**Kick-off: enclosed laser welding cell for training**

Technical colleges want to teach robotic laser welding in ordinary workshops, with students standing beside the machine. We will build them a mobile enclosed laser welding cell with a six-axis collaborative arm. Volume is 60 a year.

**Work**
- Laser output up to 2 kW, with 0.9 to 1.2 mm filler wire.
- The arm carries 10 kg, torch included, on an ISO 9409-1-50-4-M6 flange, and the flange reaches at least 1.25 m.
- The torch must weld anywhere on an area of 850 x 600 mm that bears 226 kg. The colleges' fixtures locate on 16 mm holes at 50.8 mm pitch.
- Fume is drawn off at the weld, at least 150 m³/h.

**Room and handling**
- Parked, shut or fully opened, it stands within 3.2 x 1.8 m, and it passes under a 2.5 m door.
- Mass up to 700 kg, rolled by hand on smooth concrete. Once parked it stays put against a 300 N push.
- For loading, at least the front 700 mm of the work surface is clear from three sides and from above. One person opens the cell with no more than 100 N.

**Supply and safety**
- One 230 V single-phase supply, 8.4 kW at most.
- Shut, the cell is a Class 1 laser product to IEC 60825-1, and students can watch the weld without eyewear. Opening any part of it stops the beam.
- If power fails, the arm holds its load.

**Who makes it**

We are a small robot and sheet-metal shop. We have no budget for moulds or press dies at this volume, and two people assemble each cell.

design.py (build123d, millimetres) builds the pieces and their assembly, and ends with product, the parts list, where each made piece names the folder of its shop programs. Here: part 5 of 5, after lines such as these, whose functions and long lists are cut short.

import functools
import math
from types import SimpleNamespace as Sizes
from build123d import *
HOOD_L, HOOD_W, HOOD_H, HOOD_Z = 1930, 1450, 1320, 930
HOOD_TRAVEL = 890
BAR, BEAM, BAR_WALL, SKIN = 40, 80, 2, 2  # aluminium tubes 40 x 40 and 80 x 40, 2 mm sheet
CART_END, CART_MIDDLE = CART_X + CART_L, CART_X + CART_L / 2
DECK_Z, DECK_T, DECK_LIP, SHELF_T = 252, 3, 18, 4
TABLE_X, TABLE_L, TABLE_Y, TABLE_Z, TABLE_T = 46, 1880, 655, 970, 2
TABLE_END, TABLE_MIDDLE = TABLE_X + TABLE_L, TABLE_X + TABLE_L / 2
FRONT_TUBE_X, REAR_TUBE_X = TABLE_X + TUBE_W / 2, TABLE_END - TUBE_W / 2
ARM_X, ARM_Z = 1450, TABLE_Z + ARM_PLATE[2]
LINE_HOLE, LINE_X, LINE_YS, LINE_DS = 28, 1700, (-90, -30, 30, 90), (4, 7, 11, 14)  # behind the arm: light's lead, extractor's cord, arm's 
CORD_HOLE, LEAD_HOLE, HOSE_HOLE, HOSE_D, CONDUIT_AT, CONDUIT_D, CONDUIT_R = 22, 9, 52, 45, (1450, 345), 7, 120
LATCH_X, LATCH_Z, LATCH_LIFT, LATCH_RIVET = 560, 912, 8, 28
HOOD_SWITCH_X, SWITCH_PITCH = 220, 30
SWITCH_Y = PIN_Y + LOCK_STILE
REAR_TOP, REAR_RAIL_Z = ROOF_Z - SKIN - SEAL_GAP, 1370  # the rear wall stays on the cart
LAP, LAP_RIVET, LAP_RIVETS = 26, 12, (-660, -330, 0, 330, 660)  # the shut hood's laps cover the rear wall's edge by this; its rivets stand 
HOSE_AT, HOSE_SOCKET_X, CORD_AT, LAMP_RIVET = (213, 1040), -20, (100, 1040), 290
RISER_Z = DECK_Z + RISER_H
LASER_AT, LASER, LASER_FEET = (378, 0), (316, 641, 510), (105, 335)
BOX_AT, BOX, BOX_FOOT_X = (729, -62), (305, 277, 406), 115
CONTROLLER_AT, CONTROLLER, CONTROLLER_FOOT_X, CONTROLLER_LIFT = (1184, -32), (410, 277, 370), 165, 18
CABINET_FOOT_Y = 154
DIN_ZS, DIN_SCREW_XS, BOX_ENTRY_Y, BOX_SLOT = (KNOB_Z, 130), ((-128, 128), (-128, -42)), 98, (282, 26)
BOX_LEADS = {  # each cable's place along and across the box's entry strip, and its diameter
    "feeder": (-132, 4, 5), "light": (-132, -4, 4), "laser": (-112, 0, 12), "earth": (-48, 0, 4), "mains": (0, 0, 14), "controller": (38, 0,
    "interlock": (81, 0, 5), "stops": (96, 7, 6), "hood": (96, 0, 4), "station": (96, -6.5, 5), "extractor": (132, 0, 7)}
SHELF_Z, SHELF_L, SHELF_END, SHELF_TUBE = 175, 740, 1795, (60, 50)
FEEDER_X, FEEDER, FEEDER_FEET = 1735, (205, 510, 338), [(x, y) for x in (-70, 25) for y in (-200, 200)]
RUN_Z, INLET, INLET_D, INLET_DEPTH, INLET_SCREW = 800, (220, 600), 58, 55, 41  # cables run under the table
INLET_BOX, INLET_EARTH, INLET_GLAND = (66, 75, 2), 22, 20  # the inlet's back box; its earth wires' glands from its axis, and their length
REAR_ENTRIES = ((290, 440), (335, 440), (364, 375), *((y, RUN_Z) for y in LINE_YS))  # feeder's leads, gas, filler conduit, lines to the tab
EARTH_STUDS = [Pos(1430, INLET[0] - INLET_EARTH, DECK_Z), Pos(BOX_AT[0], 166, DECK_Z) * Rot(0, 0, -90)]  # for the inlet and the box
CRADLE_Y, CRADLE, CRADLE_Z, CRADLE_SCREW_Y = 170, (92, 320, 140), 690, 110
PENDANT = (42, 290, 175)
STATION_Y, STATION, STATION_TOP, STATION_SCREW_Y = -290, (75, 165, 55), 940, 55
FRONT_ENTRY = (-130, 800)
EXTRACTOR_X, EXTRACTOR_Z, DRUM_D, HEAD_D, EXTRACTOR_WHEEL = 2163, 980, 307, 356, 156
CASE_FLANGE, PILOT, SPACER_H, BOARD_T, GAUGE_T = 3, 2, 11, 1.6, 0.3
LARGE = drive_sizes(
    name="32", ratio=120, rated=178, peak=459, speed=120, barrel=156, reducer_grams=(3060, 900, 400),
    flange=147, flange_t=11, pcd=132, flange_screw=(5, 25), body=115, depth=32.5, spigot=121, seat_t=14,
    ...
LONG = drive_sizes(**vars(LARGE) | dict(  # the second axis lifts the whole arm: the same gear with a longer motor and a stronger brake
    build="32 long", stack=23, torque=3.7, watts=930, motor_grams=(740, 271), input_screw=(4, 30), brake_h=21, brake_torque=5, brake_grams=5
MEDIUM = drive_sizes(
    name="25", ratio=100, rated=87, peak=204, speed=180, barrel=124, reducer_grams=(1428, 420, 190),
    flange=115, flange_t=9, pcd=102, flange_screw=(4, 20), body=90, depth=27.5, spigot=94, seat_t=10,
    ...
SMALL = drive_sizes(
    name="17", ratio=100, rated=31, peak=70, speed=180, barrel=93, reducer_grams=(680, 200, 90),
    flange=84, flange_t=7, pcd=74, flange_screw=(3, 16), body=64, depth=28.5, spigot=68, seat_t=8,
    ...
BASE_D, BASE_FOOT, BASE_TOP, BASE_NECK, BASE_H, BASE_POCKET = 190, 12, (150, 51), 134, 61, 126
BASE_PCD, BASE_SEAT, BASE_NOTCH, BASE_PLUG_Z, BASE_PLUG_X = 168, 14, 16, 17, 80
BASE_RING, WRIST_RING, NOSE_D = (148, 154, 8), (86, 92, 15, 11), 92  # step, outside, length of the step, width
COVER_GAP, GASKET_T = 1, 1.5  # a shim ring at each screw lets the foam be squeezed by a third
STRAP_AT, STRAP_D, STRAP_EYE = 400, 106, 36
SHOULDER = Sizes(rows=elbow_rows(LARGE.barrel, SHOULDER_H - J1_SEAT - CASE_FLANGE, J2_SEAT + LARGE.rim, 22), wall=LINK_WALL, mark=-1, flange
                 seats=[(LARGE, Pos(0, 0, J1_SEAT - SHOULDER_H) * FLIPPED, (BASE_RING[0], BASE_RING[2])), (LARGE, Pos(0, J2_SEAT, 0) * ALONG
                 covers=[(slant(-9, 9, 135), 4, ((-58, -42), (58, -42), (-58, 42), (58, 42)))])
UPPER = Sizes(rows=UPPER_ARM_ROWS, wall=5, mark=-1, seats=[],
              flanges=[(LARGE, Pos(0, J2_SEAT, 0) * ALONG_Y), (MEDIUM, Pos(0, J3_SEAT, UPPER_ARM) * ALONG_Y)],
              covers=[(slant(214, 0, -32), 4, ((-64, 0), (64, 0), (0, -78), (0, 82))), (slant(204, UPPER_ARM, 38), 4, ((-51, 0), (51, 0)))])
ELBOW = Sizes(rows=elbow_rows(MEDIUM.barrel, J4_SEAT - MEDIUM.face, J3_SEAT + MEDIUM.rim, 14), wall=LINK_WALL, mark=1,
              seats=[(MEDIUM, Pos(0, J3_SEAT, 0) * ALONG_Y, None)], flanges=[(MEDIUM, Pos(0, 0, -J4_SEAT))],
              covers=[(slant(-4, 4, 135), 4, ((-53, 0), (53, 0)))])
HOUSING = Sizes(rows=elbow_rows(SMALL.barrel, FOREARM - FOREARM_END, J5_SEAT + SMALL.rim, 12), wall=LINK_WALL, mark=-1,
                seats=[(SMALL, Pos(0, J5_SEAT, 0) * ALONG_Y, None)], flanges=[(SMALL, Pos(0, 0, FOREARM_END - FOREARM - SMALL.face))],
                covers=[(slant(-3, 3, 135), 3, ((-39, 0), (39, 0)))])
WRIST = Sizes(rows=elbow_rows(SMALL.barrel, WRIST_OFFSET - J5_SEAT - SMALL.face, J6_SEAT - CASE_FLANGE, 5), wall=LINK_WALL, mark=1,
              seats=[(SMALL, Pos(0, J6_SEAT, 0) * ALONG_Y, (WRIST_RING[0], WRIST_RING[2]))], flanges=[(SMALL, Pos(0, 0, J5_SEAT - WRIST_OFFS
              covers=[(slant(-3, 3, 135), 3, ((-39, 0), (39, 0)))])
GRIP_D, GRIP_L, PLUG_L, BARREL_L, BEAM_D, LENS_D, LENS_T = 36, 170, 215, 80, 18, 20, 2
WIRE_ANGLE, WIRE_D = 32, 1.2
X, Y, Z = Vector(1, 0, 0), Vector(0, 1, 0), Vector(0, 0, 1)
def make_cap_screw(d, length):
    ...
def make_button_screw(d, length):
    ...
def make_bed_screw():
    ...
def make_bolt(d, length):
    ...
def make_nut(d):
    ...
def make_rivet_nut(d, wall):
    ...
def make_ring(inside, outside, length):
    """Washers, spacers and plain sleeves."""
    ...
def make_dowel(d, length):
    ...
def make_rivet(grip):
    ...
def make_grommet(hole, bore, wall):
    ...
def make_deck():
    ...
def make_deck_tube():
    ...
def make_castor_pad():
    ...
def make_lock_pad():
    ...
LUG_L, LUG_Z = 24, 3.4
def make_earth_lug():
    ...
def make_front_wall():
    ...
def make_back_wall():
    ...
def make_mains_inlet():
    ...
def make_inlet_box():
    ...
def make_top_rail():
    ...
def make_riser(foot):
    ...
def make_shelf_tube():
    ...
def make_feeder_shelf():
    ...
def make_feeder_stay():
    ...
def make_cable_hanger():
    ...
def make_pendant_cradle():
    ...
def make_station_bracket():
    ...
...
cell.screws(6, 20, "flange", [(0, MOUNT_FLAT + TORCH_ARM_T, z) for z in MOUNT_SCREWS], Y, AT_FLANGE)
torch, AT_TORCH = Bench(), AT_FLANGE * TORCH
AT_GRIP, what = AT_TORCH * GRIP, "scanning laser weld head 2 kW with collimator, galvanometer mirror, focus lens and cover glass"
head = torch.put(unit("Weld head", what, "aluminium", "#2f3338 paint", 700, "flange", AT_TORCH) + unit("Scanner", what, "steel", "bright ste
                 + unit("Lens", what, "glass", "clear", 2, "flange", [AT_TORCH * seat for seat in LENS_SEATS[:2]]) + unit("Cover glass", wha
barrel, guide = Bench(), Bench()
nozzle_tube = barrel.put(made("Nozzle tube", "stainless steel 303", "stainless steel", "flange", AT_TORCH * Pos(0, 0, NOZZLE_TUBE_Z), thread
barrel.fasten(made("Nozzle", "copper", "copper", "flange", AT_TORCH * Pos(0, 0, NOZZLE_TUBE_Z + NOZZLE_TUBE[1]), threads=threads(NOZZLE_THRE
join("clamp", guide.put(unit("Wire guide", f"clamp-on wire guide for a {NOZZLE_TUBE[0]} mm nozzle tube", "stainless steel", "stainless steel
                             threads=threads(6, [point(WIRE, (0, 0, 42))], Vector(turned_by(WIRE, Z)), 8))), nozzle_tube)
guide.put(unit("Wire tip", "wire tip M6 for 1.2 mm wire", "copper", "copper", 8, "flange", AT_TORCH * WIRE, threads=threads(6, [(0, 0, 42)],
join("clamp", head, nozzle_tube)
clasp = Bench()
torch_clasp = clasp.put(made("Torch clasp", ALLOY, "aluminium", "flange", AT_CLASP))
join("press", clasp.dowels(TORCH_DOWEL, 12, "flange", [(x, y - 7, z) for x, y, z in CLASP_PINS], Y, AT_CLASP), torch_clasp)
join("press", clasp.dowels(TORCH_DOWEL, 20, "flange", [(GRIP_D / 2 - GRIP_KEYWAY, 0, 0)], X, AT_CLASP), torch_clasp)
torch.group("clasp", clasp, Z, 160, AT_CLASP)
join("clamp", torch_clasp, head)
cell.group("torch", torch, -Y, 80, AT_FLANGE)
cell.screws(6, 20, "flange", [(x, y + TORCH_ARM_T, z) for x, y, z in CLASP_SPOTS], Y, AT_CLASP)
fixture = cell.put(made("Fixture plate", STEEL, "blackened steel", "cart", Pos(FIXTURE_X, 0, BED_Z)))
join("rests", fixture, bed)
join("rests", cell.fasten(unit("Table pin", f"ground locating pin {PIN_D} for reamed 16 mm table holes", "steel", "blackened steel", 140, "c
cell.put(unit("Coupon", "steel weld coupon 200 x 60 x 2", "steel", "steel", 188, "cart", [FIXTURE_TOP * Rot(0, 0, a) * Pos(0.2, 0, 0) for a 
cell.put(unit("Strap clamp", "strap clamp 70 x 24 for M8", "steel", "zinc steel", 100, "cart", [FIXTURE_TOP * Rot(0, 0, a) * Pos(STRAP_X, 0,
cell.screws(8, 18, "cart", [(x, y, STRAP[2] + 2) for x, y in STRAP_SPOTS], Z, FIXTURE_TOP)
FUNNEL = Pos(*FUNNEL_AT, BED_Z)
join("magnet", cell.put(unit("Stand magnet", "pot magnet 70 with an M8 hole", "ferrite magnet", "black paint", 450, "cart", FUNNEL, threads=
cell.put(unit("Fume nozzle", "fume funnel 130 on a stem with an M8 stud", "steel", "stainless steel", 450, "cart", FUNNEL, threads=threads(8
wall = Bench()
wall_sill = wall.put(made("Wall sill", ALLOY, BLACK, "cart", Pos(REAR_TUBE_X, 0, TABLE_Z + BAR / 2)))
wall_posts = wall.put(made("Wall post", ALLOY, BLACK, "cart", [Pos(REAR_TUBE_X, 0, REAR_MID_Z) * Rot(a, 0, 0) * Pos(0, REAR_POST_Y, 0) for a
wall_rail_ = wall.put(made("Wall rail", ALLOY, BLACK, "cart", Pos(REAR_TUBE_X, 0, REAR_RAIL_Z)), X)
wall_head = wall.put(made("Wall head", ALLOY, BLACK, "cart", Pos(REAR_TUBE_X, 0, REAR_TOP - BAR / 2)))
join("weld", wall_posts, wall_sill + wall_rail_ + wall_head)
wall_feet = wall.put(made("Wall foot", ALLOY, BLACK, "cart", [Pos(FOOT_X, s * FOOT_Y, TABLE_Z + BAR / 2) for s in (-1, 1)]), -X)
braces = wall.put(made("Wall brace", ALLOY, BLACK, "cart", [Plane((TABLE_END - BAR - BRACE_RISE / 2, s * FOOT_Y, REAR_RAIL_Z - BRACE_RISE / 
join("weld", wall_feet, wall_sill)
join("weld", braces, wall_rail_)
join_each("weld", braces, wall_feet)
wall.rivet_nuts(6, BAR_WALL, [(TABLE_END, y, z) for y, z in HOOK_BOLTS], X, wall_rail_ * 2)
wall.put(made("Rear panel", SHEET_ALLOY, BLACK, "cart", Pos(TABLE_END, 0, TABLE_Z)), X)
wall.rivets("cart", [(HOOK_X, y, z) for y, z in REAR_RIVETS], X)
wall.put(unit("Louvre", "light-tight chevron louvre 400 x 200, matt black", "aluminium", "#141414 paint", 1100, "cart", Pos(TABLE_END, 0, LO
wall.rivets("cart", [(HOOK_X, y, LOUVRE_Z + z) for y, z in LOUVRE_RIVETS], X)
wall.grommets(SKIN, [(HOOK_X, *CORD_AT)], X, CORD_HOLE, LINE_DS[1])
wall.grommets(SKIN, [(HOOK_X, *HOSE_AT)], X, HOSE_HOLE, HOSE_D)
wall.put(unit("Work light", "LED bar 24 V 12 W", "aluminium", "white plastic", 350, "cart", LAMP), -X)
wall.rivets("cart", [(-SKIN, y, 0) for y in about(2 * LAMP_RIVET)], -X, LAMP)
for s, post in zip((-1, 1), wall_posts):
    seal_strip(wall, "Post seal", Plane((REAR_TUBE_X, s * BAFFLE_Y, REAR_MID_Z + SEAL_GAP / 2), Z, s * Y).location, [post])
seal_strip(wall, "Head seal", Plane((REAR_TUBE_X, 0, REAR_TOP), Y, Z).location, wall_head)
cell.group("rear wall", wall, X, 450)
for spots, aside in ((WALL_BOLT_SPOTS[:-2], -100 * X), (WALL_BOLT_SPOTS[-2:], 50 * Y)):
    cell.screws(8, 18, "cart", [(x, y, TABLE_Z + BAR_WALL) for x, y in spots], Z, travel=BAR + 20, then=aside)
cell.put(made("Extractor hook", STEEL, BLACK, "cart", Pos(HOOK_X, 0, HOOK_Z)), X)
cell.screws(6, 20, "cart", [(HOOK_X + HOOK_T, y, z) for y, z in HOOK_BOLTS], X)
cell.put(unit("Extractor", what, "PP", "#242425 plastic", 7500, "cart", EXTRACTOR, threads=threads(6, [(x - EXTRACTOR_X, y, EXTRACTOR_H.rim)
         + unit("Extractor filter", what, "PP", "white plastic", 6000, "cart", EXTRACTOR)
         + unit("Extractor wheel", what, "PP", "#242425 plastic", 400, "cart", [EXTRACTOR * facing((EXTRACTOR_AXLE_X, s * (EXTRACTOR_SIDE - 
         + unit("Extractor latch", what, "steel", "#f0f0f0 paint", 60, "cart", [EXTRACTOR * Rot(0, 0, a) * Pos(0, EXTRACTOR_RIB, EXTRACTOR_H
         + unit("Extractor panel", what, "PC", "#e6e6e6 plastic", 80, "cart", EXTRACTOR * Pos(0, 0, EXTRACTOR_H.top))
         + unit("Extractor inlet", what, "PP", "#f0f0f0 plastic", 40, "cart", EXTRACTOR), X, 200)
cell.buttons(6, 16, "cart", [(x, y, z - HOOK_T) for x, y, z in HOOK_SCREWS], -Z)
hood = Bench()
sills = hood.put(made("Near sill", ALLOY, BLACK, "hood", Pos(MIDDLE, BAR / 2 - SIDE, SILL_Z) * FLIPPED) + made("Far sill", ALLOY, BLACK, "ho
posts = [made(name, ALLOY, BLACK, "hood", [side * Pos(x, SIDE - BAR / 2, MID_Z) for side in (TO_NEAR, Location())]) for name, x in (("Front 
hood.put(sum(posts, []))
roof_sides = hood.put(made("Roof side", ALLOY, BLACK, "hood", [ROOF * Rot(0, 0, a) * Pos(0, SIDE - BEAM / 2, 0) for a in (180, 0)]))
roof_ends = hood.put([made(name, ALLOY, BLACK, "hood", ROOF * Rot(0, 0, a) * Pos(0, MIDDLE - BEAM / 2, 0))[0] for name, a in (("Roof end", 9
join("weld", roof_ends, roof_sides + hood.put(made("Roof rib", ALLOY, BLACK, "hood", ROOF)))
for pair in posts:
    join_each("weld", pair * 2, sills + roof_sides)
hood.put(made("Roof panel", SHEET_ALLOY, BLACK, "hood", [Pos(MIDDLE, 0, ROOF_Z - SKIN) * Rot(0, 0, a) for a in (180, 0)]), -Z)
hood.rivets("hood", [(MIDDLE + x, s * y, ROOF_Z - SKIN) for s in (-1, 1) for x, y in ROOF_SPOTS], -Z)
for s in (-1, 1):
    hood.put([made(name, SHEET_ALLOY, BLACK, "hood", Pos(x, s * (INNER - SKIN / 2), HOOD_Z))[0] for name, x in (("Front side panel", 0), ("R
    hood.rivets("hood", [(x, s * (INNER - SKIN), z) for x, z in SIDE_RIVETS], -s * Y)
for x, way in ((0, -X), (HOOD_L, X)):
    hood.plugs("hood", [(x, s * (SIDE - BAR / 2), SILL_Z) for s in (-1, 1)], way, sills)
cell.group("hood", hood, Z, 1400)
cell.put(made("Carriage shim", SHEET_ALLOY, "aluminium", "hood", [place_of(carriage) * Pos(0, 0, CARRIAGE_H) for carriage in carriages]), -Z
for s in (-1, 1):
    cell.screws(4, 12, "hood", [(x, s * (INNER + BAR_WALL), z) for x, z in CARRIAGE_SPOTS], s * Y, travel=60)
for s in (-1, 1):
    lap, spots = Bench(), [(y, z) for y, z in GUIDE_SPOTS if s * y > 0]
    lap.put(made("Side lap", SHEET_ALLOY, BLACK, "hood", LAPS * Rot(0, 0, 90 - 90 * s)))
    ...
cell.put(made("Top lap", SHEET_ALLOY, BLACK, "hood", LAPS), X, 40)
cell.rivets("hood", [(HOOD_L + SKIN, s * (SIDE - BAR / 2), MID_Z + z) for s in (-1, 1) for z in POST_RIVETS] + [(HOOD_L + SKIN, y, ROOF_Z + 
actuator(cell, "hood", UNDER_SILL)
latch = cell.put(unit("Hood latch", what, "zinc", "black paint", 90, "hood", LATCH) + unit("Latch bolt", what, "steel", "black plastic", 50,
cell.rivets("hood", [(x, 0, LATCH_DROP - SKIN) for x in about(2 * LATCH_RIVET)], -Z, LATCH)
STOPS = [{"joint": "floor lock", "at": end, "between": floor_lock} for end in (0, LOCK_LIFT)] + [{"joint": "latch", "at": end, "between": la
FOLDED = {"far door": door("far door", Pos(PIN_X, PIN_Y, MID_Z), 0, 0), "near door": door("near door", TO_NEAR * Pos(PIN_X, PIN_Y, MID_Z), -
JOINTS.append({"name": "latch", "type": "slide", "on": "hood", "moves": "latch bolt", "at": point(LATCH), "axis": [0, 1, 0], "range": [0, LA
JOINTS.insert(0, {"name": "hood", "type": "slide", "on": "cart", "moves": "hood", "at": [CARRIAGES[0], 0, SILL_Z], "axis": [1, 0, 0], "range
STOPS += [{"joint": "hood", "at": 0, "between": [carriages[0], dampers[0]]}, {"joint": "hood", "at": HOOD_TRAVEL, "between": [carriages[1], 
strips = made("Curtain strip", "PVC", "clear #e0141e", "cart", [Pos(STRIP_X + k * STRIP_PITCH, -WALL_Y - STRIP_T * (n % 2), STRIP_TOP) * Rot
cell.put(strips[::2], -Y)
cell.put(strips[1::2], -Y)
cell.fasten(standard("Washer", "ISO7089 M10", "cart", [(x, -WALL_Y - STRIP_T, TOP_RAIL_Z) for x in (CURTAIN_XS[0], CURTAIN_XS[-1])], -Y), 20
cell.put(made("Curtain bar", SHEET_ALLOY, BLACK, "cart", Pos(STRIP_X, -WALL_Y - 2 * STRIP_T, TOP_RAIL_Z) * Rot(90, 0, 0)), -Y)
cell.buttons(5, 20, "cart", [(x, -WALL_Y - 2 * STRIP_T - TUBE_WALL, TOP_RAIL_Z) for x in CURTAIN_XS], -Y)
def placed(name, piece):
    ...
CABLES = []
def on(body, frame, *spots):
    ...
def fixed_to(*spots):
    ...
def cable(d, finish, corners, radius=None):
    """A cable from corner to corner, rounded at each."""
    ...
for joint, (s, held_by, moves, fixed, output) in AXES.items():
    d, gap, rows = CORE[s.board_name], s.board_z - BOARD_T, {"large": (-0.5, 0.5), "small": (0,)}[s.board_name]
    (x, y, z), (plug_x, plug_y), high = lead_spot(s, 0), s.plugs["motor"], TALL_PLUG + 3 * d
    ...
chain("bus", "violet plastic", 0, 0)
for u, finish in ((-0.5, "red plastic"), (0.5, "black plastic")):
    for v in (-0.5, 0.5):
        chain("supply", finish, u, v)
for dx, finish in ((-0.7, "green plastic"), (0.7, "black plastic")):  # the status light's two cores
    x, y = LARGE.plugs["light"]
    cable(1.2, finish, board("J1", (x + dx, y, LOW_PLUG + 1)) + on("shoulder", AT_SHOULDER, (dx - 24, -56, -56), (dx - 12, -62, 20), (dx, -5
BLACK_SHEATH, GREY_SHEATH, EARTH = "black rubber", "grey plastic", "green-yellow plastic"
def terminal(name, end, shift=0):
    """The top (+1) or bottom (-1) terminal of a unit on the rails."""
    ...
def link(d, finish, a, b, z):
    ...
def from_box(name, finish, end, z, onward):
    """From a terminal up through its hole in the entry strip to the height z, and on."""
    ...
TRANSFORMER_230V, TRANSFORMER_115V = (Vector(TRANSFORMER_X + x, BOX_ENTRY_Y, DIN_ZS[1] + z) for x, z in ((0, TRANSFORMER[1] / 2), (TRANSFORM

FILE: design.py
for dy, colour, low_volts in ((-8, "brown plastic", "red plastic"), (8, "blue plastic", "black plastic")):
    def pole(name, end, shift=0):
        return terminal(name, end, shift) + Y * dy

    link(5, colour, pole("Main breaker", -1, -9), pole("Laser breaker", -1, -9), 240)
    link(5, colour, pole("Main breaker", -1, 9), pole("Control breaker", -1, 9), 240)
    link(4, colour, pole("Laser breaker", 1), pole("Safety contactor", 1, 8), 366)  # the contactor's line side
    link(4, colour, pole("Safety contactor", -1, 8), pole("Laser terminal", -1), 240)  # its load side
    for shift, load in ((-12, pole("Power supply", 1)), (12, TRANSFORMER_230V + Y * dy)):  # from the control breaker's protected side, down in front of it
        start, high, front, low = pole("Control breaker", 1, shift), 366 + dy / 2, 44 - dy / 2, 220 - dy / 2
        cable(3.2, colour, on("cart", BOX_PLACE, start, (start.X, start.Y, high), (start.X, front, high), (start.X, front, low), (load.X, load.Y, low), load))
    link(2, low_volts, pole("Power supply", 1, 16) + Y * 1.5 * dy, pole("Safety relay", -1, 10) + Y * 1.5 * dy, 204)
    link(2, low_volts, pole("Safety relay", -1, -10) + Y * 1.5 * dy, pole("Safety contactor", -1, -16) + Y * 1.5 * dy, 230)  # the coil
link(4, GREY_SHEATH, terminal("Safety contactor", 1, -16) + Y * 20, terminal("Safety relay", 1, -16) + Y * 20, 390)  # the mirror contact's two cores

# ---------------------------------------------------------------- in the cart and on the table
LASER_BACK, CONTROLLER_BACK = LASER_AT[1] + LASER[1] / 2 - 8, CONTROLLER_AT[1] + CONTROLLER[1] / 2
FEEDER_PORT = (FEEDER_X + FEEDER_OUTLET[0], FEEDER[1] / 2 - 8, SHELF_Z + FEEDER_OUTLET[1])


def to_controller(x, z, run):
    return fixed_to((x, CONTROLLER_BACK + 70, run), (x, CONTROLLER_BACK + 70, z), (x, CONTROLLER_BACK, z))


def to_table(k, z):
    """Out through the back wall and up through the arm plate."""
    return fixed_to((CART_END - 130, LINE_YS[k], RUN_Z), (LINE_X, LINE_YS[k], RUN_Z), (LINE_X, LINE_YS[k], z))


def to_feeder(k, dx, dy=0):
    (y, z), (x, port_y, port_z) = REAR_ENTRIES[k], FEEDER_PORT
    return fixed_to((CART_END - 40, y + dy, RUN_Z), (CART_END - 40, y + dy, z), (x + dx, y + dy, z), (x + dx, port_y, port_z + 60))


def to_stud(stud, z):
    return on("cart", stud, (LUG_L + 26, 0, z - DECK_Z), (LUG_L + 26, 0, LUG_Z), (LUG_L - 4, 0, LUG_Z))


SUPPLY_24V, STOP_INPUTS = terminal("Power supply", 0, -25), terminal("Safety relay", 1, 16)
INLET_BEND = CART_END - 150
from_box("mains", BLACK_SHEATH, terminal("Main breaker", 1), RUN_Z + 20, fixed_to((900, INLET[0], RUN_Z + 20), (INLET_BEND, INLET[0], RUN_Z + 20), (INLET_BEND, *INLET), (CART_END - INLET_DEPTH, *INLET)))
(x, y, z), beside = terminal("Earth terminal", 1), INLET[0] + INLET_EARTH
cable(4, EARTH, on("cart", BOX_PLACE, (x, y, z), (x, y, 185), (x, 40, 185), (x, 40, 385), (x, y, 385), (x, y, RUN_Z + 32 - RISER_Z))
      + fixed_to((900, beside, RUN_Z + 32), (INLET_BEND, beside, RUN_Z + 32), (INLET_BEND, beside, INLET[1]), (CART_END - INLET_DEPTH, beside, INLET[1])))
cable(4, EARTH, fixed_to((CART_END - INLET_DEPTH, EARTH_STUDS[0].position.Y, INLET[1])) + to_stud(EARTH_STUDS[0], INLET[1]))
cable(4, EARTH, on("cart", BOX_PLACE, (0, BOX[1] / 2, 40)) + to_stud(EARTH_STUDS[1], RISER_Z + 40))
from_box("controller", BLACK_SHEATH, terminal("Control breaker", 1), RUN_Z - 20, to_controller(1040, 620, RUN_Z - 20))
from_box("laser", BLACK_SHEATH, terminal("Laser terminal", 1), RUN_Z, fixed_to((BOX_AT[0] + BOX_LEADS["laser"][0], LASER_BACK + 50, RUN_Z), (440, LASER_BACK + 50, RUN_Z), (440, LASER_BACK + 50, 620), (440, LASER_BACK, 620)))
from_box("interlock", GREY_SHEATH, terminal("Safety relay", 1, 1), RUN_Z - 45, fixed_to((760, LASER_BACK + 30, RUN_Z - 45), (470, LASER_BACK + 30, RUN_Z - 45), (470, LASER_BACK + 30, 690), (470, LASER_BACK, 690)))
from_box("stops", GREY_SHEATH, STOP_INPUTS, RUN_Z - 35, to_controller(1090, 620, RUN_Z - 35))
cable(6, GREY_SHEATH, fixed_to((LASER_AT[0] + LASER[0] / 2 - 15, 250, 640), (1140, 250, 640), (1140, CONTROLLER_BACK, 640)))
for name, y in (("near door", -SWITCH_Y), ("far door", SWITCH_Y)):
    from_box(name, GREY_SHEATH, terminal("Safety relay", 1, -14), 860, fixed_to((720, y, 860), (SWITCH_LEAD_X, y, 860), (SWITCH_LEAD_X, y, 1000), (FRONT_TUBE_X + 18, y, 1000)))
from_box("hood", GREY_SHEATH, STOP_INPUTS, 838, fixed_to((640, 470, 838), (HOOD_LEAD_X, 470, 838), (HOOD_LEAD_X, 470, LATCH_Z), (HOOD_LEAD_X, TABLE_Y + 18, LATCH_Z), (HOOD_SWITCH_X + 10, TABLE_Y + 18, LATCH_Z)))


def to_front(dy, *beyond):
    y, z = FRONT_ENTRY[0] + dy, FRONT_ENTRY[1]
    return fixed_to((600, y, 850), (190, y, 850), (140, y, z), (beyond[0], y, z), *beyond[1:])


from_box("station", GREY_SHEATH, STOP_INPUTS, 850, to_front(-4, 20, (-8, -160, 883), (-8, STATION_Y + STATION[1] / 2, 883)))
cable(5, GREY_SHEATH, to_controller(1190, 620, 850)[::-1] + to_front(4, 50, (50, -110, 720), (50, -20, 720), (50, -20, 780), (50, CRADLE_Y - PENDANT[1] / 2, 780)))
from_box("feeder", BLACK_SHEATH, SUPPLY_24V, RUN_Z + 45, fixed_to((900, REAR_ENTRIES[0][0], RUN_Z + 45)) + to_feeder(0, -6, -3))
cable(4, GREY_SHEATH, to_controller(1340, 620, RUN_Z - 30)[::-1] + to_feeder(0, -1, 3))
cable(6, "blue plastic", fixed_to((LASER_AT[0] + LASER[0] / 2 - 15, 260, RUN_Z - 20), (1300, 260, RUN_Z - 20)) + to_feeder(1, 5))
from_box("light", BLACK_SHEATH, SUPPLY_24V, RUN_Z, fixed_to((640, LINE_YS[0], RUN_Z)) + to_table(0, ARM_Z + 40) + fixed_to(*[(TABLE_END - BAR - 12, LINE_YS[0], z) for z in (ARM_Z + 40, REAR_TOP - 34)]))
from_box("extractor", BLACK_SHEATH, TRANSFORMER_115V, RUN_Z, fixed_to((960, LINE_YS[1], RUN_Z)) + to_table(1, CORD_AT[1]) + fixed_to((TABLE_END - 100, *CORD_AT), (HOOK_X + 10, *CORD_AT)))
cable(LINE_DS[2], BLACK_SHEATH, to_controller(1290, 560, RUN_Z)[::-1] + to_table(2, ARM_Z + 70) + on("cart", ARM, (175, 0, BASE_PLUG_Z), (BASE_PLUG_X - 12, 0, BASE_PLUG_Z)))
mouth = [(FUNNEL * Rot(0, 0, FUNNEL_ANGLE) * Pos(x, 0, FUNNEL_Z)).position for x in (30, 150)]
cable(HOSE_D, "black plastic", fixed_to(*mouth, (1250, 300, HOSE_AT[1]), (1480, *HOSE_AT), (EXTRACTOR_X + HOSE_SOCKET_X - 30, *HOSE_AT)))

# the torch's lines rise beside the arm, pass the eye on the upper arm and loop down to the torch; the fibre bends by 150 mm at least
EYE, SLEEVE_Z = STRAP_D / 2 + STRAP_EYE / 2 + 8, RUN_Z - 12
cable(LINE_DS[3], "yellow plastic", fixed_to((LASER_AT[0] + LASER[0] / 2 - 15, 180, SLEEVE_Z), (1000, 180, SLEEVE_Z), (1300, LINE_YS[3], SLEEVE_Z), (LINE_X, LINE_YS[3], SLEEVE_Z), (LINE_X, LINE_YS[3], 1130), (1520, 310, 1300))
      + on("upper arm", STRAP_PLACE, (EYE, -8, -130), (EYE, -8, 500)) + on("forearm", AT_FOREARM, (250, 260, 480)) + on("flange", AT_GRIP, (0, 0, PLUG_L + 360), (0, 0, PLUG_L)), radius=150)
(x, y, z), (riser_x, riser_y) = FEEDER_PORT, CONDUIT_AT
cable(CONDUIT_D, "white plastic", fixed_to((x, y, z), (x, y + CONDUIT_R + 1, z), (riser_x, y + CONDUIT_R + 1, z), (riser_x, riser_y, 700), (riser_x, riser_y, 1300))
      + on("upper arm", STRAP_PLACE, (EYE, 7, -130), (EYE, 7, 470)) + on("forearm", AT_FOREARM, (220, 290, 520)) + on("flange", AT_GRIP, (-60, 0, PLUG_L + 330), (-78, 0, 60))
      + on("flange", AT_TORCH * WIRE, (0, 0, 125), (0, 0, 72)), radius=CONDUIT_R)
cable(WIRE_D, "copper", on("flange", AT_TORCH * WIRE, (0, 0, 72), (0, 0, 0)))  # the filler wire, through its tip to the focus

SHOW = [{"move": {"latch": LATCH_LIFT, **FOLDED}, "seconds": 1},
        {"move": {"hood": HOOD_TRAVEL}, "seconds": 0.8},
        *({"move": dict(zip(AXES, angles)), "seconds": seconds, "steady": steady} for angles, seconds, steady in (
            ((18.6, -14.5, -5.8, 7.5, 34.6, 103.3), 1.2, False),  # over the seam's start
            ((15.5, -21.1, -9, 10.1, 43.9, 97.5), 0.6, False),  # down to the focus
            ((10.8, -21, -8.8, 11.6, 42.8, 91.9), 0.6, True),
            ((6, -21.2, -8, 12.9, 41.5, 86.4), 0.6, True),
            ((1.3, -21.7, -6.8, 14.1, 39.9, 81.1), 0.6, True),  # the seam's end
            ((0, 0, 0, 0, 0, 0), 1.2, False)))]


if __name__ == "__main__":
    assembly = Compound(children=[
        *placed("Deck", make_deck()),  # Deck
        *placed("Castor pad", make_castor_pad()),  # Castor pad
        *placed("Lock pad", make_lock_pad()),  # Lock pad
        *placed("Shelf tube", make_shelf_tube()),  # Shelf tube
        *placed("Deck tube", make_deck_tube()),  # Deck tube
        *placed("Front wall", make_front_wall()),  # Front wall
        *placed("Back wall", make_back_wall()),  # Back wall
        *placed("Long riser", make_riser(LASER_FEET[1])),  # Long riser
        *placed("Short riser", make_riser(CABINET_FOOT_Y)),  # Short riser
        *placed("Top rail", make_top_rail()),  # Top rail
        *placed("Near side tube", make_side_tube(-1)),  # Near side tube
        *placed("Far side tube", make_side_tube(1)),  # Far side tube
        *placed("Front tube", make_front_tube()),  # Front tube
        *placed("Bed bearer", make_bed_bearer()),  # Bed bearer
        *placed("Arm bearer", make_arm_bearer()),  # Arm bearer
        *placed("Rear tube", make_rear_tube()),  # Rear tube
        *placed("Crush sleeve", make_crush_sleeve()),  # Crush sleeve
        *placed("Hood stop", make_hood_stop()),  # Hood stop
        *placed("Spatter pan", make_spatter_pan()),  # Spatter pan
        *placed("Table sheet", make_table_sheet()),  # Table sheet
        *placed("Cable hanger", make_cable_hanger()),  # Cable hanger
        *placed("Swivel plate", make_swivel_plate()),  # Swivel plate
        *placed("Swivel fork", make_swivel_fork()),  # Swivel fork
        *placed("Brake pedal", make_brake_pedal()),  # Brake pedal
        *placed("Swivel tyre", make_tyre()),  # Swivel tyre
        *placed("Swivel hub", make_wheel_hub()),  # Swivel hub
        *placed("Fixed castor", make_fixed_castor()),  # Fixed castor
        *placed("Fixed tyre", make_tyre()),  # Fixed tyre
        *placed("Fixed hub", make_wheel_hub()),  # Fixed hub
        *placed("Floor lock", make_floor_lock()),  # Floor lock
        *placed("Floor lock foot", make_floor_lock_foot()),  # Floor lock foot
        *placed("Grommet 28x22x2.5", make_grommet(28, 22, 2.5)),  # Grommet 28x22x2.5
        *placed("Earth lug", make_earth_lug()),  # Earth lug
        *placed("Mains inlet", make_mains_inlet()),  # Mains inlet
        *placed("Inlet box", make_inlet_box()),  # Inlet box
        *placed("Laser", make_laser()),  # Laser
        *placed("Controller", make_controller()),  # Controller
        *placed("Isolator", make_isolator()),  # Isolator
        *placed("Electrical box", make_electrical_box()),  # Electrical box
        *placed("Entry strip", make_entry_strip()),  # Entry strip
        *placed("Upper DIN rail", make_din_rail(DIN_SCREW_XS[0])),  # Upper DIN rail
        *placed("Lower DIN rail", make_din_rail(DIN_SCREW_XS[1])),  # Lower DIN rail
        *placed("Transformer", make_transformer()),  # Transformer
        *placed("Main breaker", make_din_unit(*DIN_UNITS["Main breaker"][2:5])),  # Main breaker
        *placed("Switch shaft", make_switch_shaft()),  # Switch shaft
        *placed("Laser breaker", make_din_unit(*DIN_UNITS["Laser breaker"][2:5])),  # Laser breaker
        *placed("Control breaker", make_din_unit(*DIN_UNITS["Control breaker"][2:5])),  # Control breaker
        *placed("Safety contactor", make_din_unit(*DIN_UNITS["Safety contactor"][2:5])),  # Safety contactor
        *placed("Laser terminal", make_din_unit(*DIN_UNITS["Laser terminal"][2:5])),  # Laser terminal
        *placed("Safety relay", make_din_unit(*DIN_UNITS["Safety relay"][2:5])),  # Safety relay
        *placed("Power supply", make_din_unit(*DIN_UNITS["Power supply"][2:5])),  # Power supply
        *placed("Earth terminal", make_din_unit(*DIN_UNITS["Earth terminal"][2:5])),  # Earth terminal
        *placed("Box door", make_box_door()),  # Box door
        *placed("Box knob", make_box_knob()),  # Box knob
        *placed("Pendant cradle", make_pendant_cradle()),  # Pendant cradle
        *placed("Pendant", make_pendant()),  # Pendant
        *placed("Pendant stop", make_button(34, 26)),  # Pendant stop
        *placed("Station bracket", make_station_bracket()),  # Station bracket
        *placed("Station", make_station()),  # Station
        *placed("Start button", make_button(24, 14)),  # Start button
        *placed("Reset button", make_button(24, 14)),  # Reset button
        *placed("Stop button", make_button(40, 34)),  # Stop button
        *placed("Feeder shelf", make_feeder_shelf()),  # Feeder shelf
        *placed("Feeder stay", make_feeder_stay()),  # Feeder stay
        *placed("Feeder", make_feeder()),  # Feeder
        *placed("Feeder fittings", make_feeder_fittings()),  # Feeder fittings
        *placed("Feeder switch", make_feeder_switch()),  # Feeder switch
        *placed("Feeder fuse", make_feeder_fuse()),  # Feeder fuse
        *placed("Feeder screw", make_feeder_screw()),  # Feeder screw
        *placed("Wire spool", make_wire_spool()),  # Wire spool
        *placed("Wire drive", make_wire_drive()),  # Wire drive
        *placed("Beam stop", make_beam_stop()),  # Beam stop
        *placed("Bed", make_bed()),  # Bed
        *placed("Arm plate", make_arm_plate()),  # Arm plate
        *placed("Washer", make_ring(10.5, 20, 2)),  # Washer
        *placed("Grommet 28x4x20", make_grommet(28, 4, 20)),  # Grommet 28x4x20
        *placed("Grommet 28x7x20", make_grommet(28, 7, 20)),  # Grommet 28x7x20
        *placed("Grommet 28x11x20", make_grommet(28, 11, 20)),  # Grommet 28x11x20
        *placed("Grommet 28x14x20", make_grommet(28, 14, 20)),  # Grommet 28x14x20
        *placed("Grommet 22x7x2", make_grommet(22, 7, 2)),  # Grommet 22x7x2
        *placed("Grommet 9x4x2", make_grommet(9, 4, 2)),  # Grommet 9x4x2
        *placed("Grommet 9x4x4", make_grommet(9, 4, 4)),  # Grommet 9x4x4
        *placed("Side baffle", make_side_baffle()),  # Side baffle
        *placed("Side seal", make_light_seal(*LIGHT_SEALS["Side seal"])),  # Side seal
        *placed("Front baffle", make_front_baffle()),  # Front baffle
        *placed("Door seal", make_light_seal(*LIGHT_SEALS["Door seal"])),  # Door seal
        *placed("Door switch", make_interlock_switch(98)),  # Door switch
        *placed("Hood switch", make_interlock_switch(36)),  # Hood switch
        *placed("Damper", make_damper()),  # Damper
        *placed("Buffer", make_buffer()),  # Buffer
        *placed("Carriage", make_carriage()),  # Carriage
        *placed("Guide rail", make_guide_rail()),  # Guide rail
        *placed("Forearm", make_forearm()),  # Forearm
        *placed("Reducer 25", make_reducer(MEDIUM)),  # Reducer 25
        *placed("Reducer output 25", make_reducer_output(MEDIUM)),  # Reducer output 25
        *placed("Wave generator 25", make_wave_generator(MEDIUM)),  # Wave generator 25
        *placed("Rotor shaft 25", make_rotor_shaft(MEDIUM)),  # Rotor shaft 25
        *placed("Rotor 25", make_rotor(MEDIUM)),  # Rotor 25
        *placed("Motor case 25", make_motor_case(MEDIUM)),  # Motor case 25
        *placed("Bearing outer ring 25", make_bearing_ring(MEDIUM.bearing, True)),  # Bearing outer ring 25
        *placed("Bearing inner ring 25", make_bearing_ring(MEDIUM.bearing, False)),  # Bearing inner ring 25
        *placed("Stator 25", make_stator(MEDIUM)),  # Stator 25
        *placed("Hub key", make_hub_key()),  # Hub key
        *placed("Brake 25", make_brake(MEDIUM)),  # Brake 25
        *placed("Brake disc 25", make_brake_disc(MEDIUM)),  # Brake disc 25
        *placed("Rotor encoder ring 25", make_encoder_ring(MEDIUM, MEDIUM.bearing[0] - 1)),  # Rotor encoder ring 25
        *placed("Sensor disc 25", make_sensor_disc(MEDIUM)),  # Sensor disc 25
        *placed("Gauge foil 25", make_gauge_foil(MEDIUM)),  # Gauge foil 25
        *placed("Wire tube 25", make_wire_tube(MEDIUM)),  # Wire tube 25
        *placed("Tube bearing outer ring 25", make_bearing_ring(MEDIUM.tube_bearing, True)),  # Tube bearing outer ring 25
        *placed("Tube bearing inner ring 25", make_bearing_ring(MEDIUM.tube_bearing, False)),  # Tube bearing inner ring 25
        *placed("Output encoder ring 25", make_encoder_ring(MEDIUM, ring_seat(MEDIUM))),  # Output encoder ring 25
        *placed("Encoder reader 25", make_encoder_reader(MEDIUM)),  # Encoder reader 25
        *placed("Board spacer", make_ring(3.2, 6, SPACER_H)),  # Board spacer
        *placed("Driver board large", make_driver_board(LARGE)),  # Driver board large
        *placed("Lip seal 25", make_lip_seal(MEDIUM.disc, *MEDIUM.seal)),  # Lip seal 25
        *placed("Wrist housing", make_wrist_housing()),  # Wrist housing
        *placed("Reducer 17", make_reducer(SMALL)),  # Reducer 17
        *placed("Reducer output 17", make_reducer_output(SMALL)),  # Reducer output 17
        *placed("Wave generator 17", make_wave_generator(SMALL)),  # Wave generator 17
        *placed("Rotor shaft 17", make_rotor_shaft(SMALL)),  # Rotor shaft 17
        *placed("Rotor 17", make_rotor(SMALL)),  # Rotor 17
        *placed("Motor case 17", make_motor_case(SMALL)),  # Motor case 17
        *placed("Bearing outer ring 17", make_bearing_ring(SMALL.bearing, True)),  # Bearing outer ring 17
        *placed("Bearing inner ring 17", make_bearing_ring(SMALL.bearing, False)),  # Bearing inner ring 17
        *placed("Stator 17", make_stator(SMALL)),  # Stator 17

        *placed("Brake 17", make_brake(SMALL)),  # Brake 17
        *placed("Brake disc 17", make_brake_disc(SMALL)),  # Brake disc 17
        *placed("Rotor encoder ring 17", make_encoder_ring(SMALL, SMALL.bearing[0] - 1)),  # Rotor encoder ring 17
        *placed("Sensor disc 17", make_sensor_disc(SMALL)),  # Sensor disc 17
        *placed("Gauge foil 17", make_gauge_foil(SMALL)),  # Gauge foil 17
        *placed("Wire tube 17", make_wire_tube(SMALL)),  # Wire tube 17
        *placed("Tube bearing outer ring 17", make_bearing_ring(SMALL.tube_bearing, True)),  # Tube bearing outer ring 17
        *placed("Tube bearing inner ring 17", make_bearing_ring(SMALL.tube_bearing, False)),  # Tube bearing inner ring 17
        *placed("Output encoder ring 17", make_encoder_ring(SMALL, ring_seat(SMALL))),  # Output encoder ring 17
        *placed("Encoder reader 17", make_encoder_reader(SMALL)),  # Encoder reader 17
        *placed("Driver board small", make_driver_board(SMALL)),  # Driver board small
        *placed("Lip seal 17", make_lip_seal(SMALL.disc, *SMALL.seal)),  # Lip seal 17
        *placed("Wrist", make_wrist()),  # Wrist
        *placed("Wrist ring", make_collar(*WRIST_RING[:2], WRIST_RING[3])),  # Wrist ring
        *placed("Wrist nose", make_wrist_nose()),  # Wrist nose
        *placed("Nose seal", make_lip_seal(SMALL.disc, WRIST_RING[0] + 0.08, SMALL.seal[1])),  # Nose seal
        *placed("Tool flange", make_tool_flange()),  # Tool flange
        *placed("Elbow", make_elbow()),  # Elbow
        *placed("Shoulder", make_shoulder()),  # Shoulder
        *placed("Reducer 32", make_reducer(LARGE)),  # Reducer 32
        *placed("Reducer output 32", make_reducer_output(LARGE)),  # Reducer output 32
        *placed("Wave generator 32", make_wave_generator(LARGE)),  # Wave generator 32
        *placed("Rotor shaft 32", make_rotor_shaft(LARGE)),  # Rotor shaft 32
        *placed("Rotor 32", make_rotor(LARGE)),  # Rotor 32
        *placed("Motor case 32", make_motor_case(LARGE)),  # Motor case 32
        *placed("Bearing outer ring 32", make_bearing_ring(LARGE.bearing, True)),  # Bearing outer ring 32
        *placed("Bearing inner ring 32", make_bearing_ring(LARGE.bearing, False)),  # Bearing inner ring 32
        *placed("Stator 32", make_stator(LARGE)),  # Stator 32
        *placed("Brake 32", make_brake(LARGE)),  # Brake 32
        *placed("Brake disc 32", make_brake_disc(LARGE)),  # Brake disc 32
        *placed("Rotor encoder ring 32", make_encoder_ring(LARGE, LARGE.bearing[0] - 1)),  # Rotor encoder ring 32
        *placed("Sensor disc 32", make_sensor_disc(LARGE)),  # Sensor disc 32
        *placed("Gauge foil 32", make_gauge_foil(LARGE)),  # Gauge foil 32
        *placed("Wire tube 32", make_wire_tube(LARGE)),  # Wire tube 32
        *placed("Tube bearing outer ring 32", make_bearing_ring(LARGE.tube_bearing, True)),  # Tube bearing outer ring 32
        *placed("Tube bearing inner ring 32", make_bearing_ring(LARGE.tube_bearing, False)),  # Tube bearing inner ring 32
        *placed("Output encoder ring 32", make_encoder_ring(LARGE, ring_seat(LARGE))),  # Output encoder ring 32
        *placed("Encoder reader 32", make_encoder_reader(LARGE)),  # Encoder reader 32
        *placed("Rotor shaft 32 long", make_rotor_shaft(LONG)),  # Rotor shaft 32 long
        *placed("Rotor 32 long", make_rotor(LONG)),  # Rotor 32 long
        *placed("Motor case 32 long", make_motor_case(LONG)),  # Motor case 32 long
        *placed("Stator 32 long", make_stator(LONG)),  # Stator 32 long
        *placed("Brake 32 long", make_brake(LONG)),  # Brake 32 long
        *placed("Brake disc 32 long", make_brake_disc(LONG)),  # Brake disc 32 long
        *placed("Wire tube 32 long", make_wire_tube(LONG)),  # Wire tube 32 long
        *placed("Base ring", make_base_ring()),  # Base ring
        *placed("Base seal", make_lip_seal(BASE_NECK, BASE_RING[0] + 0.08, 7)),  # Base seal
        *placed("Base", make_base()),  # Base
        *placed("Base gland", make_base_gland()),  # Base gland
        *placed("Lip seal 32", make_lip_seal(LARGE.disc, *LARGE.seal)),  # Lip seal 32
        *placed("Upper arm", make_upper_arm()),  # Upper arm
        *placed("Shoulder gasket", make_gasket(SHOULDER)),  # Shoulder gasket
        *placed("Shim ring M4", make_ring(4.1, 8, COVER_GAP)),  # Shim ring M4
        *placed("Shoulder cover", make_cover(SHOULDER)),  # Shoulder cover
        *placed("Status light", make_status_light()),  # Status light
        *placed("Lower arm end gasket", make_gasket(UPPER, 0)),  # Lower arm end gasket
        *placed("Lower arm end cover", make_cover(UPPER, 0)),  # Lower arm end cover
        *placed("Upper arm end gasket", make_gasket(UPPER, 1)),  # Upper arm end gasket
        *placed("Upper arm end cover", make_cover(UPPER, 1)),  # Upper arm end cover
        *placed("Elbow gasket", make_gasket(ELBOW)),  # Elbow gasket
        *placed("Elbow cover", make_cover(ELBOW)),  # Elbow cover
        *placed("Housing gasket", make_gasket(HOUSING)),  # Housing gasket
        *placed("Shim ring M3", make_ring(3.1, 6, COVER_GAP)),  # Shim ring M3
        *placed("Housing cover", make_cover(HOUSING)),  # Housing cover
        *placed("Wrist gasket", make_gasket(WRIST)),  # Wrist gasket
        *placed("Wrist cover", make_cover(WRIST)),  # Wrist cover
        *placed("Hose strap", make_hose_strap()),  # Hose strap
        *placed("Torch mount", make_torch_mount()),  # Torch mount
        *placed("Torch arm", make_torch_arm()),  # Torch arm
        *placed("Weld head", make_weld_head()),  # Weld head
        *placed("Scanner", make_scanner()),  # Scanner
        *placed("Lens", make_lens(1.2)),  # Lens
        *placed("Cover glass", make_lens(0)),  # Cover glass
        *placed("Nozzle tube", make_nozzle_tube()),  # Nozzle tube
        *placed("Nozzle", make_nozzle()),  # Nozzle
        *placed("Wire guide", make_wire_guide()),  # Wire guide
        *placed("Wire tip", make_wire_tip()),  # Wire tip
        *placed("Torch clasp", make_torch_clasp()),  # Torch clasp
        *placed("Fixture plate", make_fixture_plate()),  # Fixture plate
        *placed("Table pin", make_table_pin()),  # Table pin
        *placed("Coupon", make_coupon()),  # Coupon
        *placed("Strap clamp", make_strap_clamp()),  # Strap clamp
        *placed("Stand magnet", make_stand_magnet()),  # Stand magnet
        *placed("Fume nozzle", make_fume_nozzle()),  # Fume nozzle
        *placed("Wall sill", make_wall_sill()),  # Wall sill
        *placed("Wall post", make_wall_post()),  # Wall post
        *placed("Wall rail", make_wall_rail()),  # Wall rail
        *placed("Wall head", make_wall_head()),  # Wall head
        *placed("Wall foot", make_wall_foot()),  # Wall foot
        *placed("Wall brace", make_wall_brace()),  # Wall brace
        *placed("Rear panel", make_rear_panel()),  # Rear panel
        *placed("Louvre", make_louvre()),  # Louvre
        *placed("Grommet 52x45x2", make_grommet(52, 45, 2)),  # Grommet 52x45x2
        *placed("Work light", make_work_light()),  # Work light
        *placed("Post seal", make_light_seal(*LIGHT_SEALS["Post seal"])),  # Post seal
        *placed("Head seal", make_light_seal(*LIGHT_SEALS["Head seal"])),  # Head seal
        *placed("Extractor hook", make_extractor_hook()),  # Extractor hook
        *placed("Extractor", make_extractor()),  # Extractor
        *placed("Extractor filter", make_extractor_filter()),  # Extractor filter
        *placed("Extractor wheel", make_extractor_wheel()),  # Extractor wheel
        *placed("Extractor latch", make_extractor_latch()),  # Extractor latch
        *placed("Extractor panel", make_extractor_panel()),  # Extractor panel
        *placed("Extractor inlet", make_extractor_inlet()),  # Extractor inlet
        *placed("Near sill", make_sill(-1)),  # Near sill
        *placed("Far sill", make_sill(1)),  # Far sill
        *placed("Front post", make_front_post()),  # Front post
        *placed("Middle post", make_middle_post()),  # Middle post
        *placed("Rear post", make_rear_post()),  # Rear post
        *placed("Roof side", make_roof_side()),  # Roof side
        *placed("Roof end", make_roof_end()),  # Roof end
        *placed("Rear roof end", make_roof_end(LAP_RIVETS)),  # Rear roof end
        *placed("Roof rib", make_roof_rib()),  # Roof rib
        *placed("Roof panel", make_roof_panel()),  # Roof panel
        *placed("Front side panel", make_side_panel(0)),  # Front side panel
        *placed("Rear side panel", make_side_panel(MIDDLE)),  # Rear side panel
        *placed("Tube plug", make_tube_plug()),  # Tube plug
        *placed("Carriage shim", make_carriage_shim()),  # Carriage shim
        *placed("Side lap", make_side_lap()),  # Side lap
        *placed("Guide pin", make_guide_pin()),  # Guide pin
        *placed("Top lap", make_top_lap()),  # Top lap
        *placed("Actuator", make_actuator()),  # Actuator
        *placed("Hood latch", make_hood_latch()),  # Hood latch
        *placed("Latch bolt", make_latch_bolt()),  # Latch bolt
        *placed("Hinge stile", make_hinge_stile()),  # Hinge stile
        *placed("Door rail", make_door_rail()),  # Door rail
        *placed("Window rail", make_window_rail()),  # Window rail
        *placed("Lock stile", make_lock_stile()),  # Lock stile
        *placed("Window post", make_window_post()),  # Window post
        *placed("Door skin", make_door_skin()),  # Door skin
        *placed("Glazing tape", make_glazing_tape()),  # Glazing tape
        *placed("Window", make_window()),  # Window
        *placed("Window bead", make_window_bead()),  # Window bead
        *placed("Door handle", make_door_handle()),  # Door handle
        *placed("Stile seal", make_light_seal(*LIGHT_SEALS["Stile seal"])),  # Stile seal
        *placed("Door leaf", make_door_leaf()),  # Door leaf
        *placed("Post leaf", make_post_leaf()),  # Post leaf
        *placed("Astragal", make_astragal()),  # Astragal
        *placed("Curtain strip", make_curtain_strip()),  # Curtain strip
        *placed("Curtain bar", make_curtain_bar()),  # Curtain bar
        *placed("Bed screw", make_bed_screw()),  # Bed screw
        *placed("Bolt M10x120", make_bolt(10, 120)),  # Bolt M10x120
        *placed("Bolt M10x16", make_bolt(10, 16)),  # Bolt M10x16
        *placed("Button screw M4x8", make_button_screw(4, 8)),  # Button screw M4x8
        *placed("Button screw M5x10", make_button_screw(5, 10)),  # Button screw M5x10
        *placed("Button screw M5x12", make_button_screw(5, 12)),  # Button screw M5x12
        *placed("Button screw M5x20", make_button_screw(5, 20)),  # Button screw M5x20
        *placed("Button screw M5x8", make_button_screw(5, 8)),  # Button screw M5x8
        *placed("Button screw M6x16", make_button_screw(6, 16)),  # Button screw M6x16
        *placed("Cap screw M2x6", make_cap_screw(2, 6)),  # Cap screw M2x6
        *placed("Cap screw M3x12", make_cap_screw(3, 12)),  # Cap screw M3x12
        *placed("Cap screw M3x16", make_cap_screw(3, 16)),  # Cap screw M3x16
        *placed("Cap screw M3x25", make_cap_screw(3, 25)),  # Cap screw M3x25
        *placed("Cap screw M3x30", make_cap_screw(3, 30)),  # Cap screw M3x30
        *placed("Cap screw M3x35", make_cap_screw(3, 35)),  # Cap screw M3x35
        *placed("Cap screw M3x40", make_cap_screw(3, 40)),  # Cap screw M3x40
        *placed("Cap screw M4x10", make_cap_screw(4, 10)),  # Cap screw M4x10
        *placed("Cap screw M4x12", make_cap_screw(4, 12)),  # Cap screw M4x12
        *placed("Cap screw M4x16", make_cap_screw(4, 16)),  # Cap screw M4x16
        *placed("Cap screw M4x20", make_cap_screw(4, 20)),  # Cap screw M4x20
        *placed("Cap screw M4x22", make_cap_screw(4, 22)),  # Cap screw M4x22
        *placed("Cap screw M4x30", make_cap_screw(4, 30)),  # Cap screw M4x30
        *placed("Cap screw M5x16", make_cap_screw(5, 16)),  # Cap screw M5x16
        *placed("Cap screw M5x20", make_cap_screw(5, 20)),  # Cap screw M5x20
        *placed("Cap screw M5x25", make_cap_screw(5, 25)),  # Cap screw M5x25
        *placed("Cap screw M5x40", make_cap_screw(5, 40)),  # Cap screw M5x40
        *placed("Cap screw M6x16", make_cap_screw(6, 16)),  # Cap screw M6x16
        *placed("Cap screw M6x20", make_cap_screw(6, 20)),  # Cap screw M6x20
        *placed("Cap screw M8x18", make_cap_screw(8, 18)),  # Cap screw M8x18
        *placed("Cap screw M8x30", make_cap_screw(8, 30)),  # Cap screw M8x30
        *placed("Dowel 3x12", make_dowel(3, 12)),  # Dowel 3x12
        *placed("Dowel 4x12", make_dowel(4, 12)),  # Dowel 4x12
        *placed("Dowel 4x20", make_dowel(4, 20)),  # Dowel 4x20
        *placed("Dowel 6x12", make_dowel(6, 12)),  # Dowel 6x12
        *placed("Dowel 6x16", make_dowel(6, 16)),  # Dowel 6x16
        *placed("Long rivet", make_rivet(6)),  # Long rivet
        *placed("Nut M10", make_nut(10)),  # Nut M10
        *placed("Nut M6", make_nut(6)),  # Nut M6
        *placed("Rivet", make_rivet(4)),  # Rivet
        *placed("Rivet nut M5x2", make_rivet_nut(5, 2)),  # Rivet nut M5x2
        *placed("Rivet nut M5x2.5", make_rivet_nut(5, 2.5)),  # Rivet nut M5x2.5
        *placed("Rivet nut M6x2", make_rivet_nut(6, 2)),  # Rivet nut M6x2
        *placed("Rivet nut M6x2.5", make_rivet_nut(6, 2.5)),  # Rivet nut M6x2.5
        *placed("Rivet nut M8x3", make_rivet_nut(8, 3)),  # Rivet nut M8x3
    ])

    product = {
        "name": "Enclosed laser welding cobot cell",
        "yearly": 60,
        "pieces": PIECES,
        "bodies": BODIES,
        "joins": JOINS,
        "joints": JOINTS,
        "stops": STOPS,
        "couples": COUPLES,
        "drives": MOTORS,
        "tools": [{"on": tool_flange[0], "at": point(AT_FLANGE), "payload_kg": 10}],
        "rolls": {"along": [1, 0, 0], "wheels": WHEELS},
        "carries": [{"on": bed, "newtons": 2217}],
        "cables": CABLES,
        "order": cell,
        "show": SHOW,
        "spec": {"grams": 606000, "size": [None, None, HOOD_Z + HOOD_H], "volts": 230, "watts": 8400, "mates": [[tool_flange[0], "PCD 50"]]},
    }
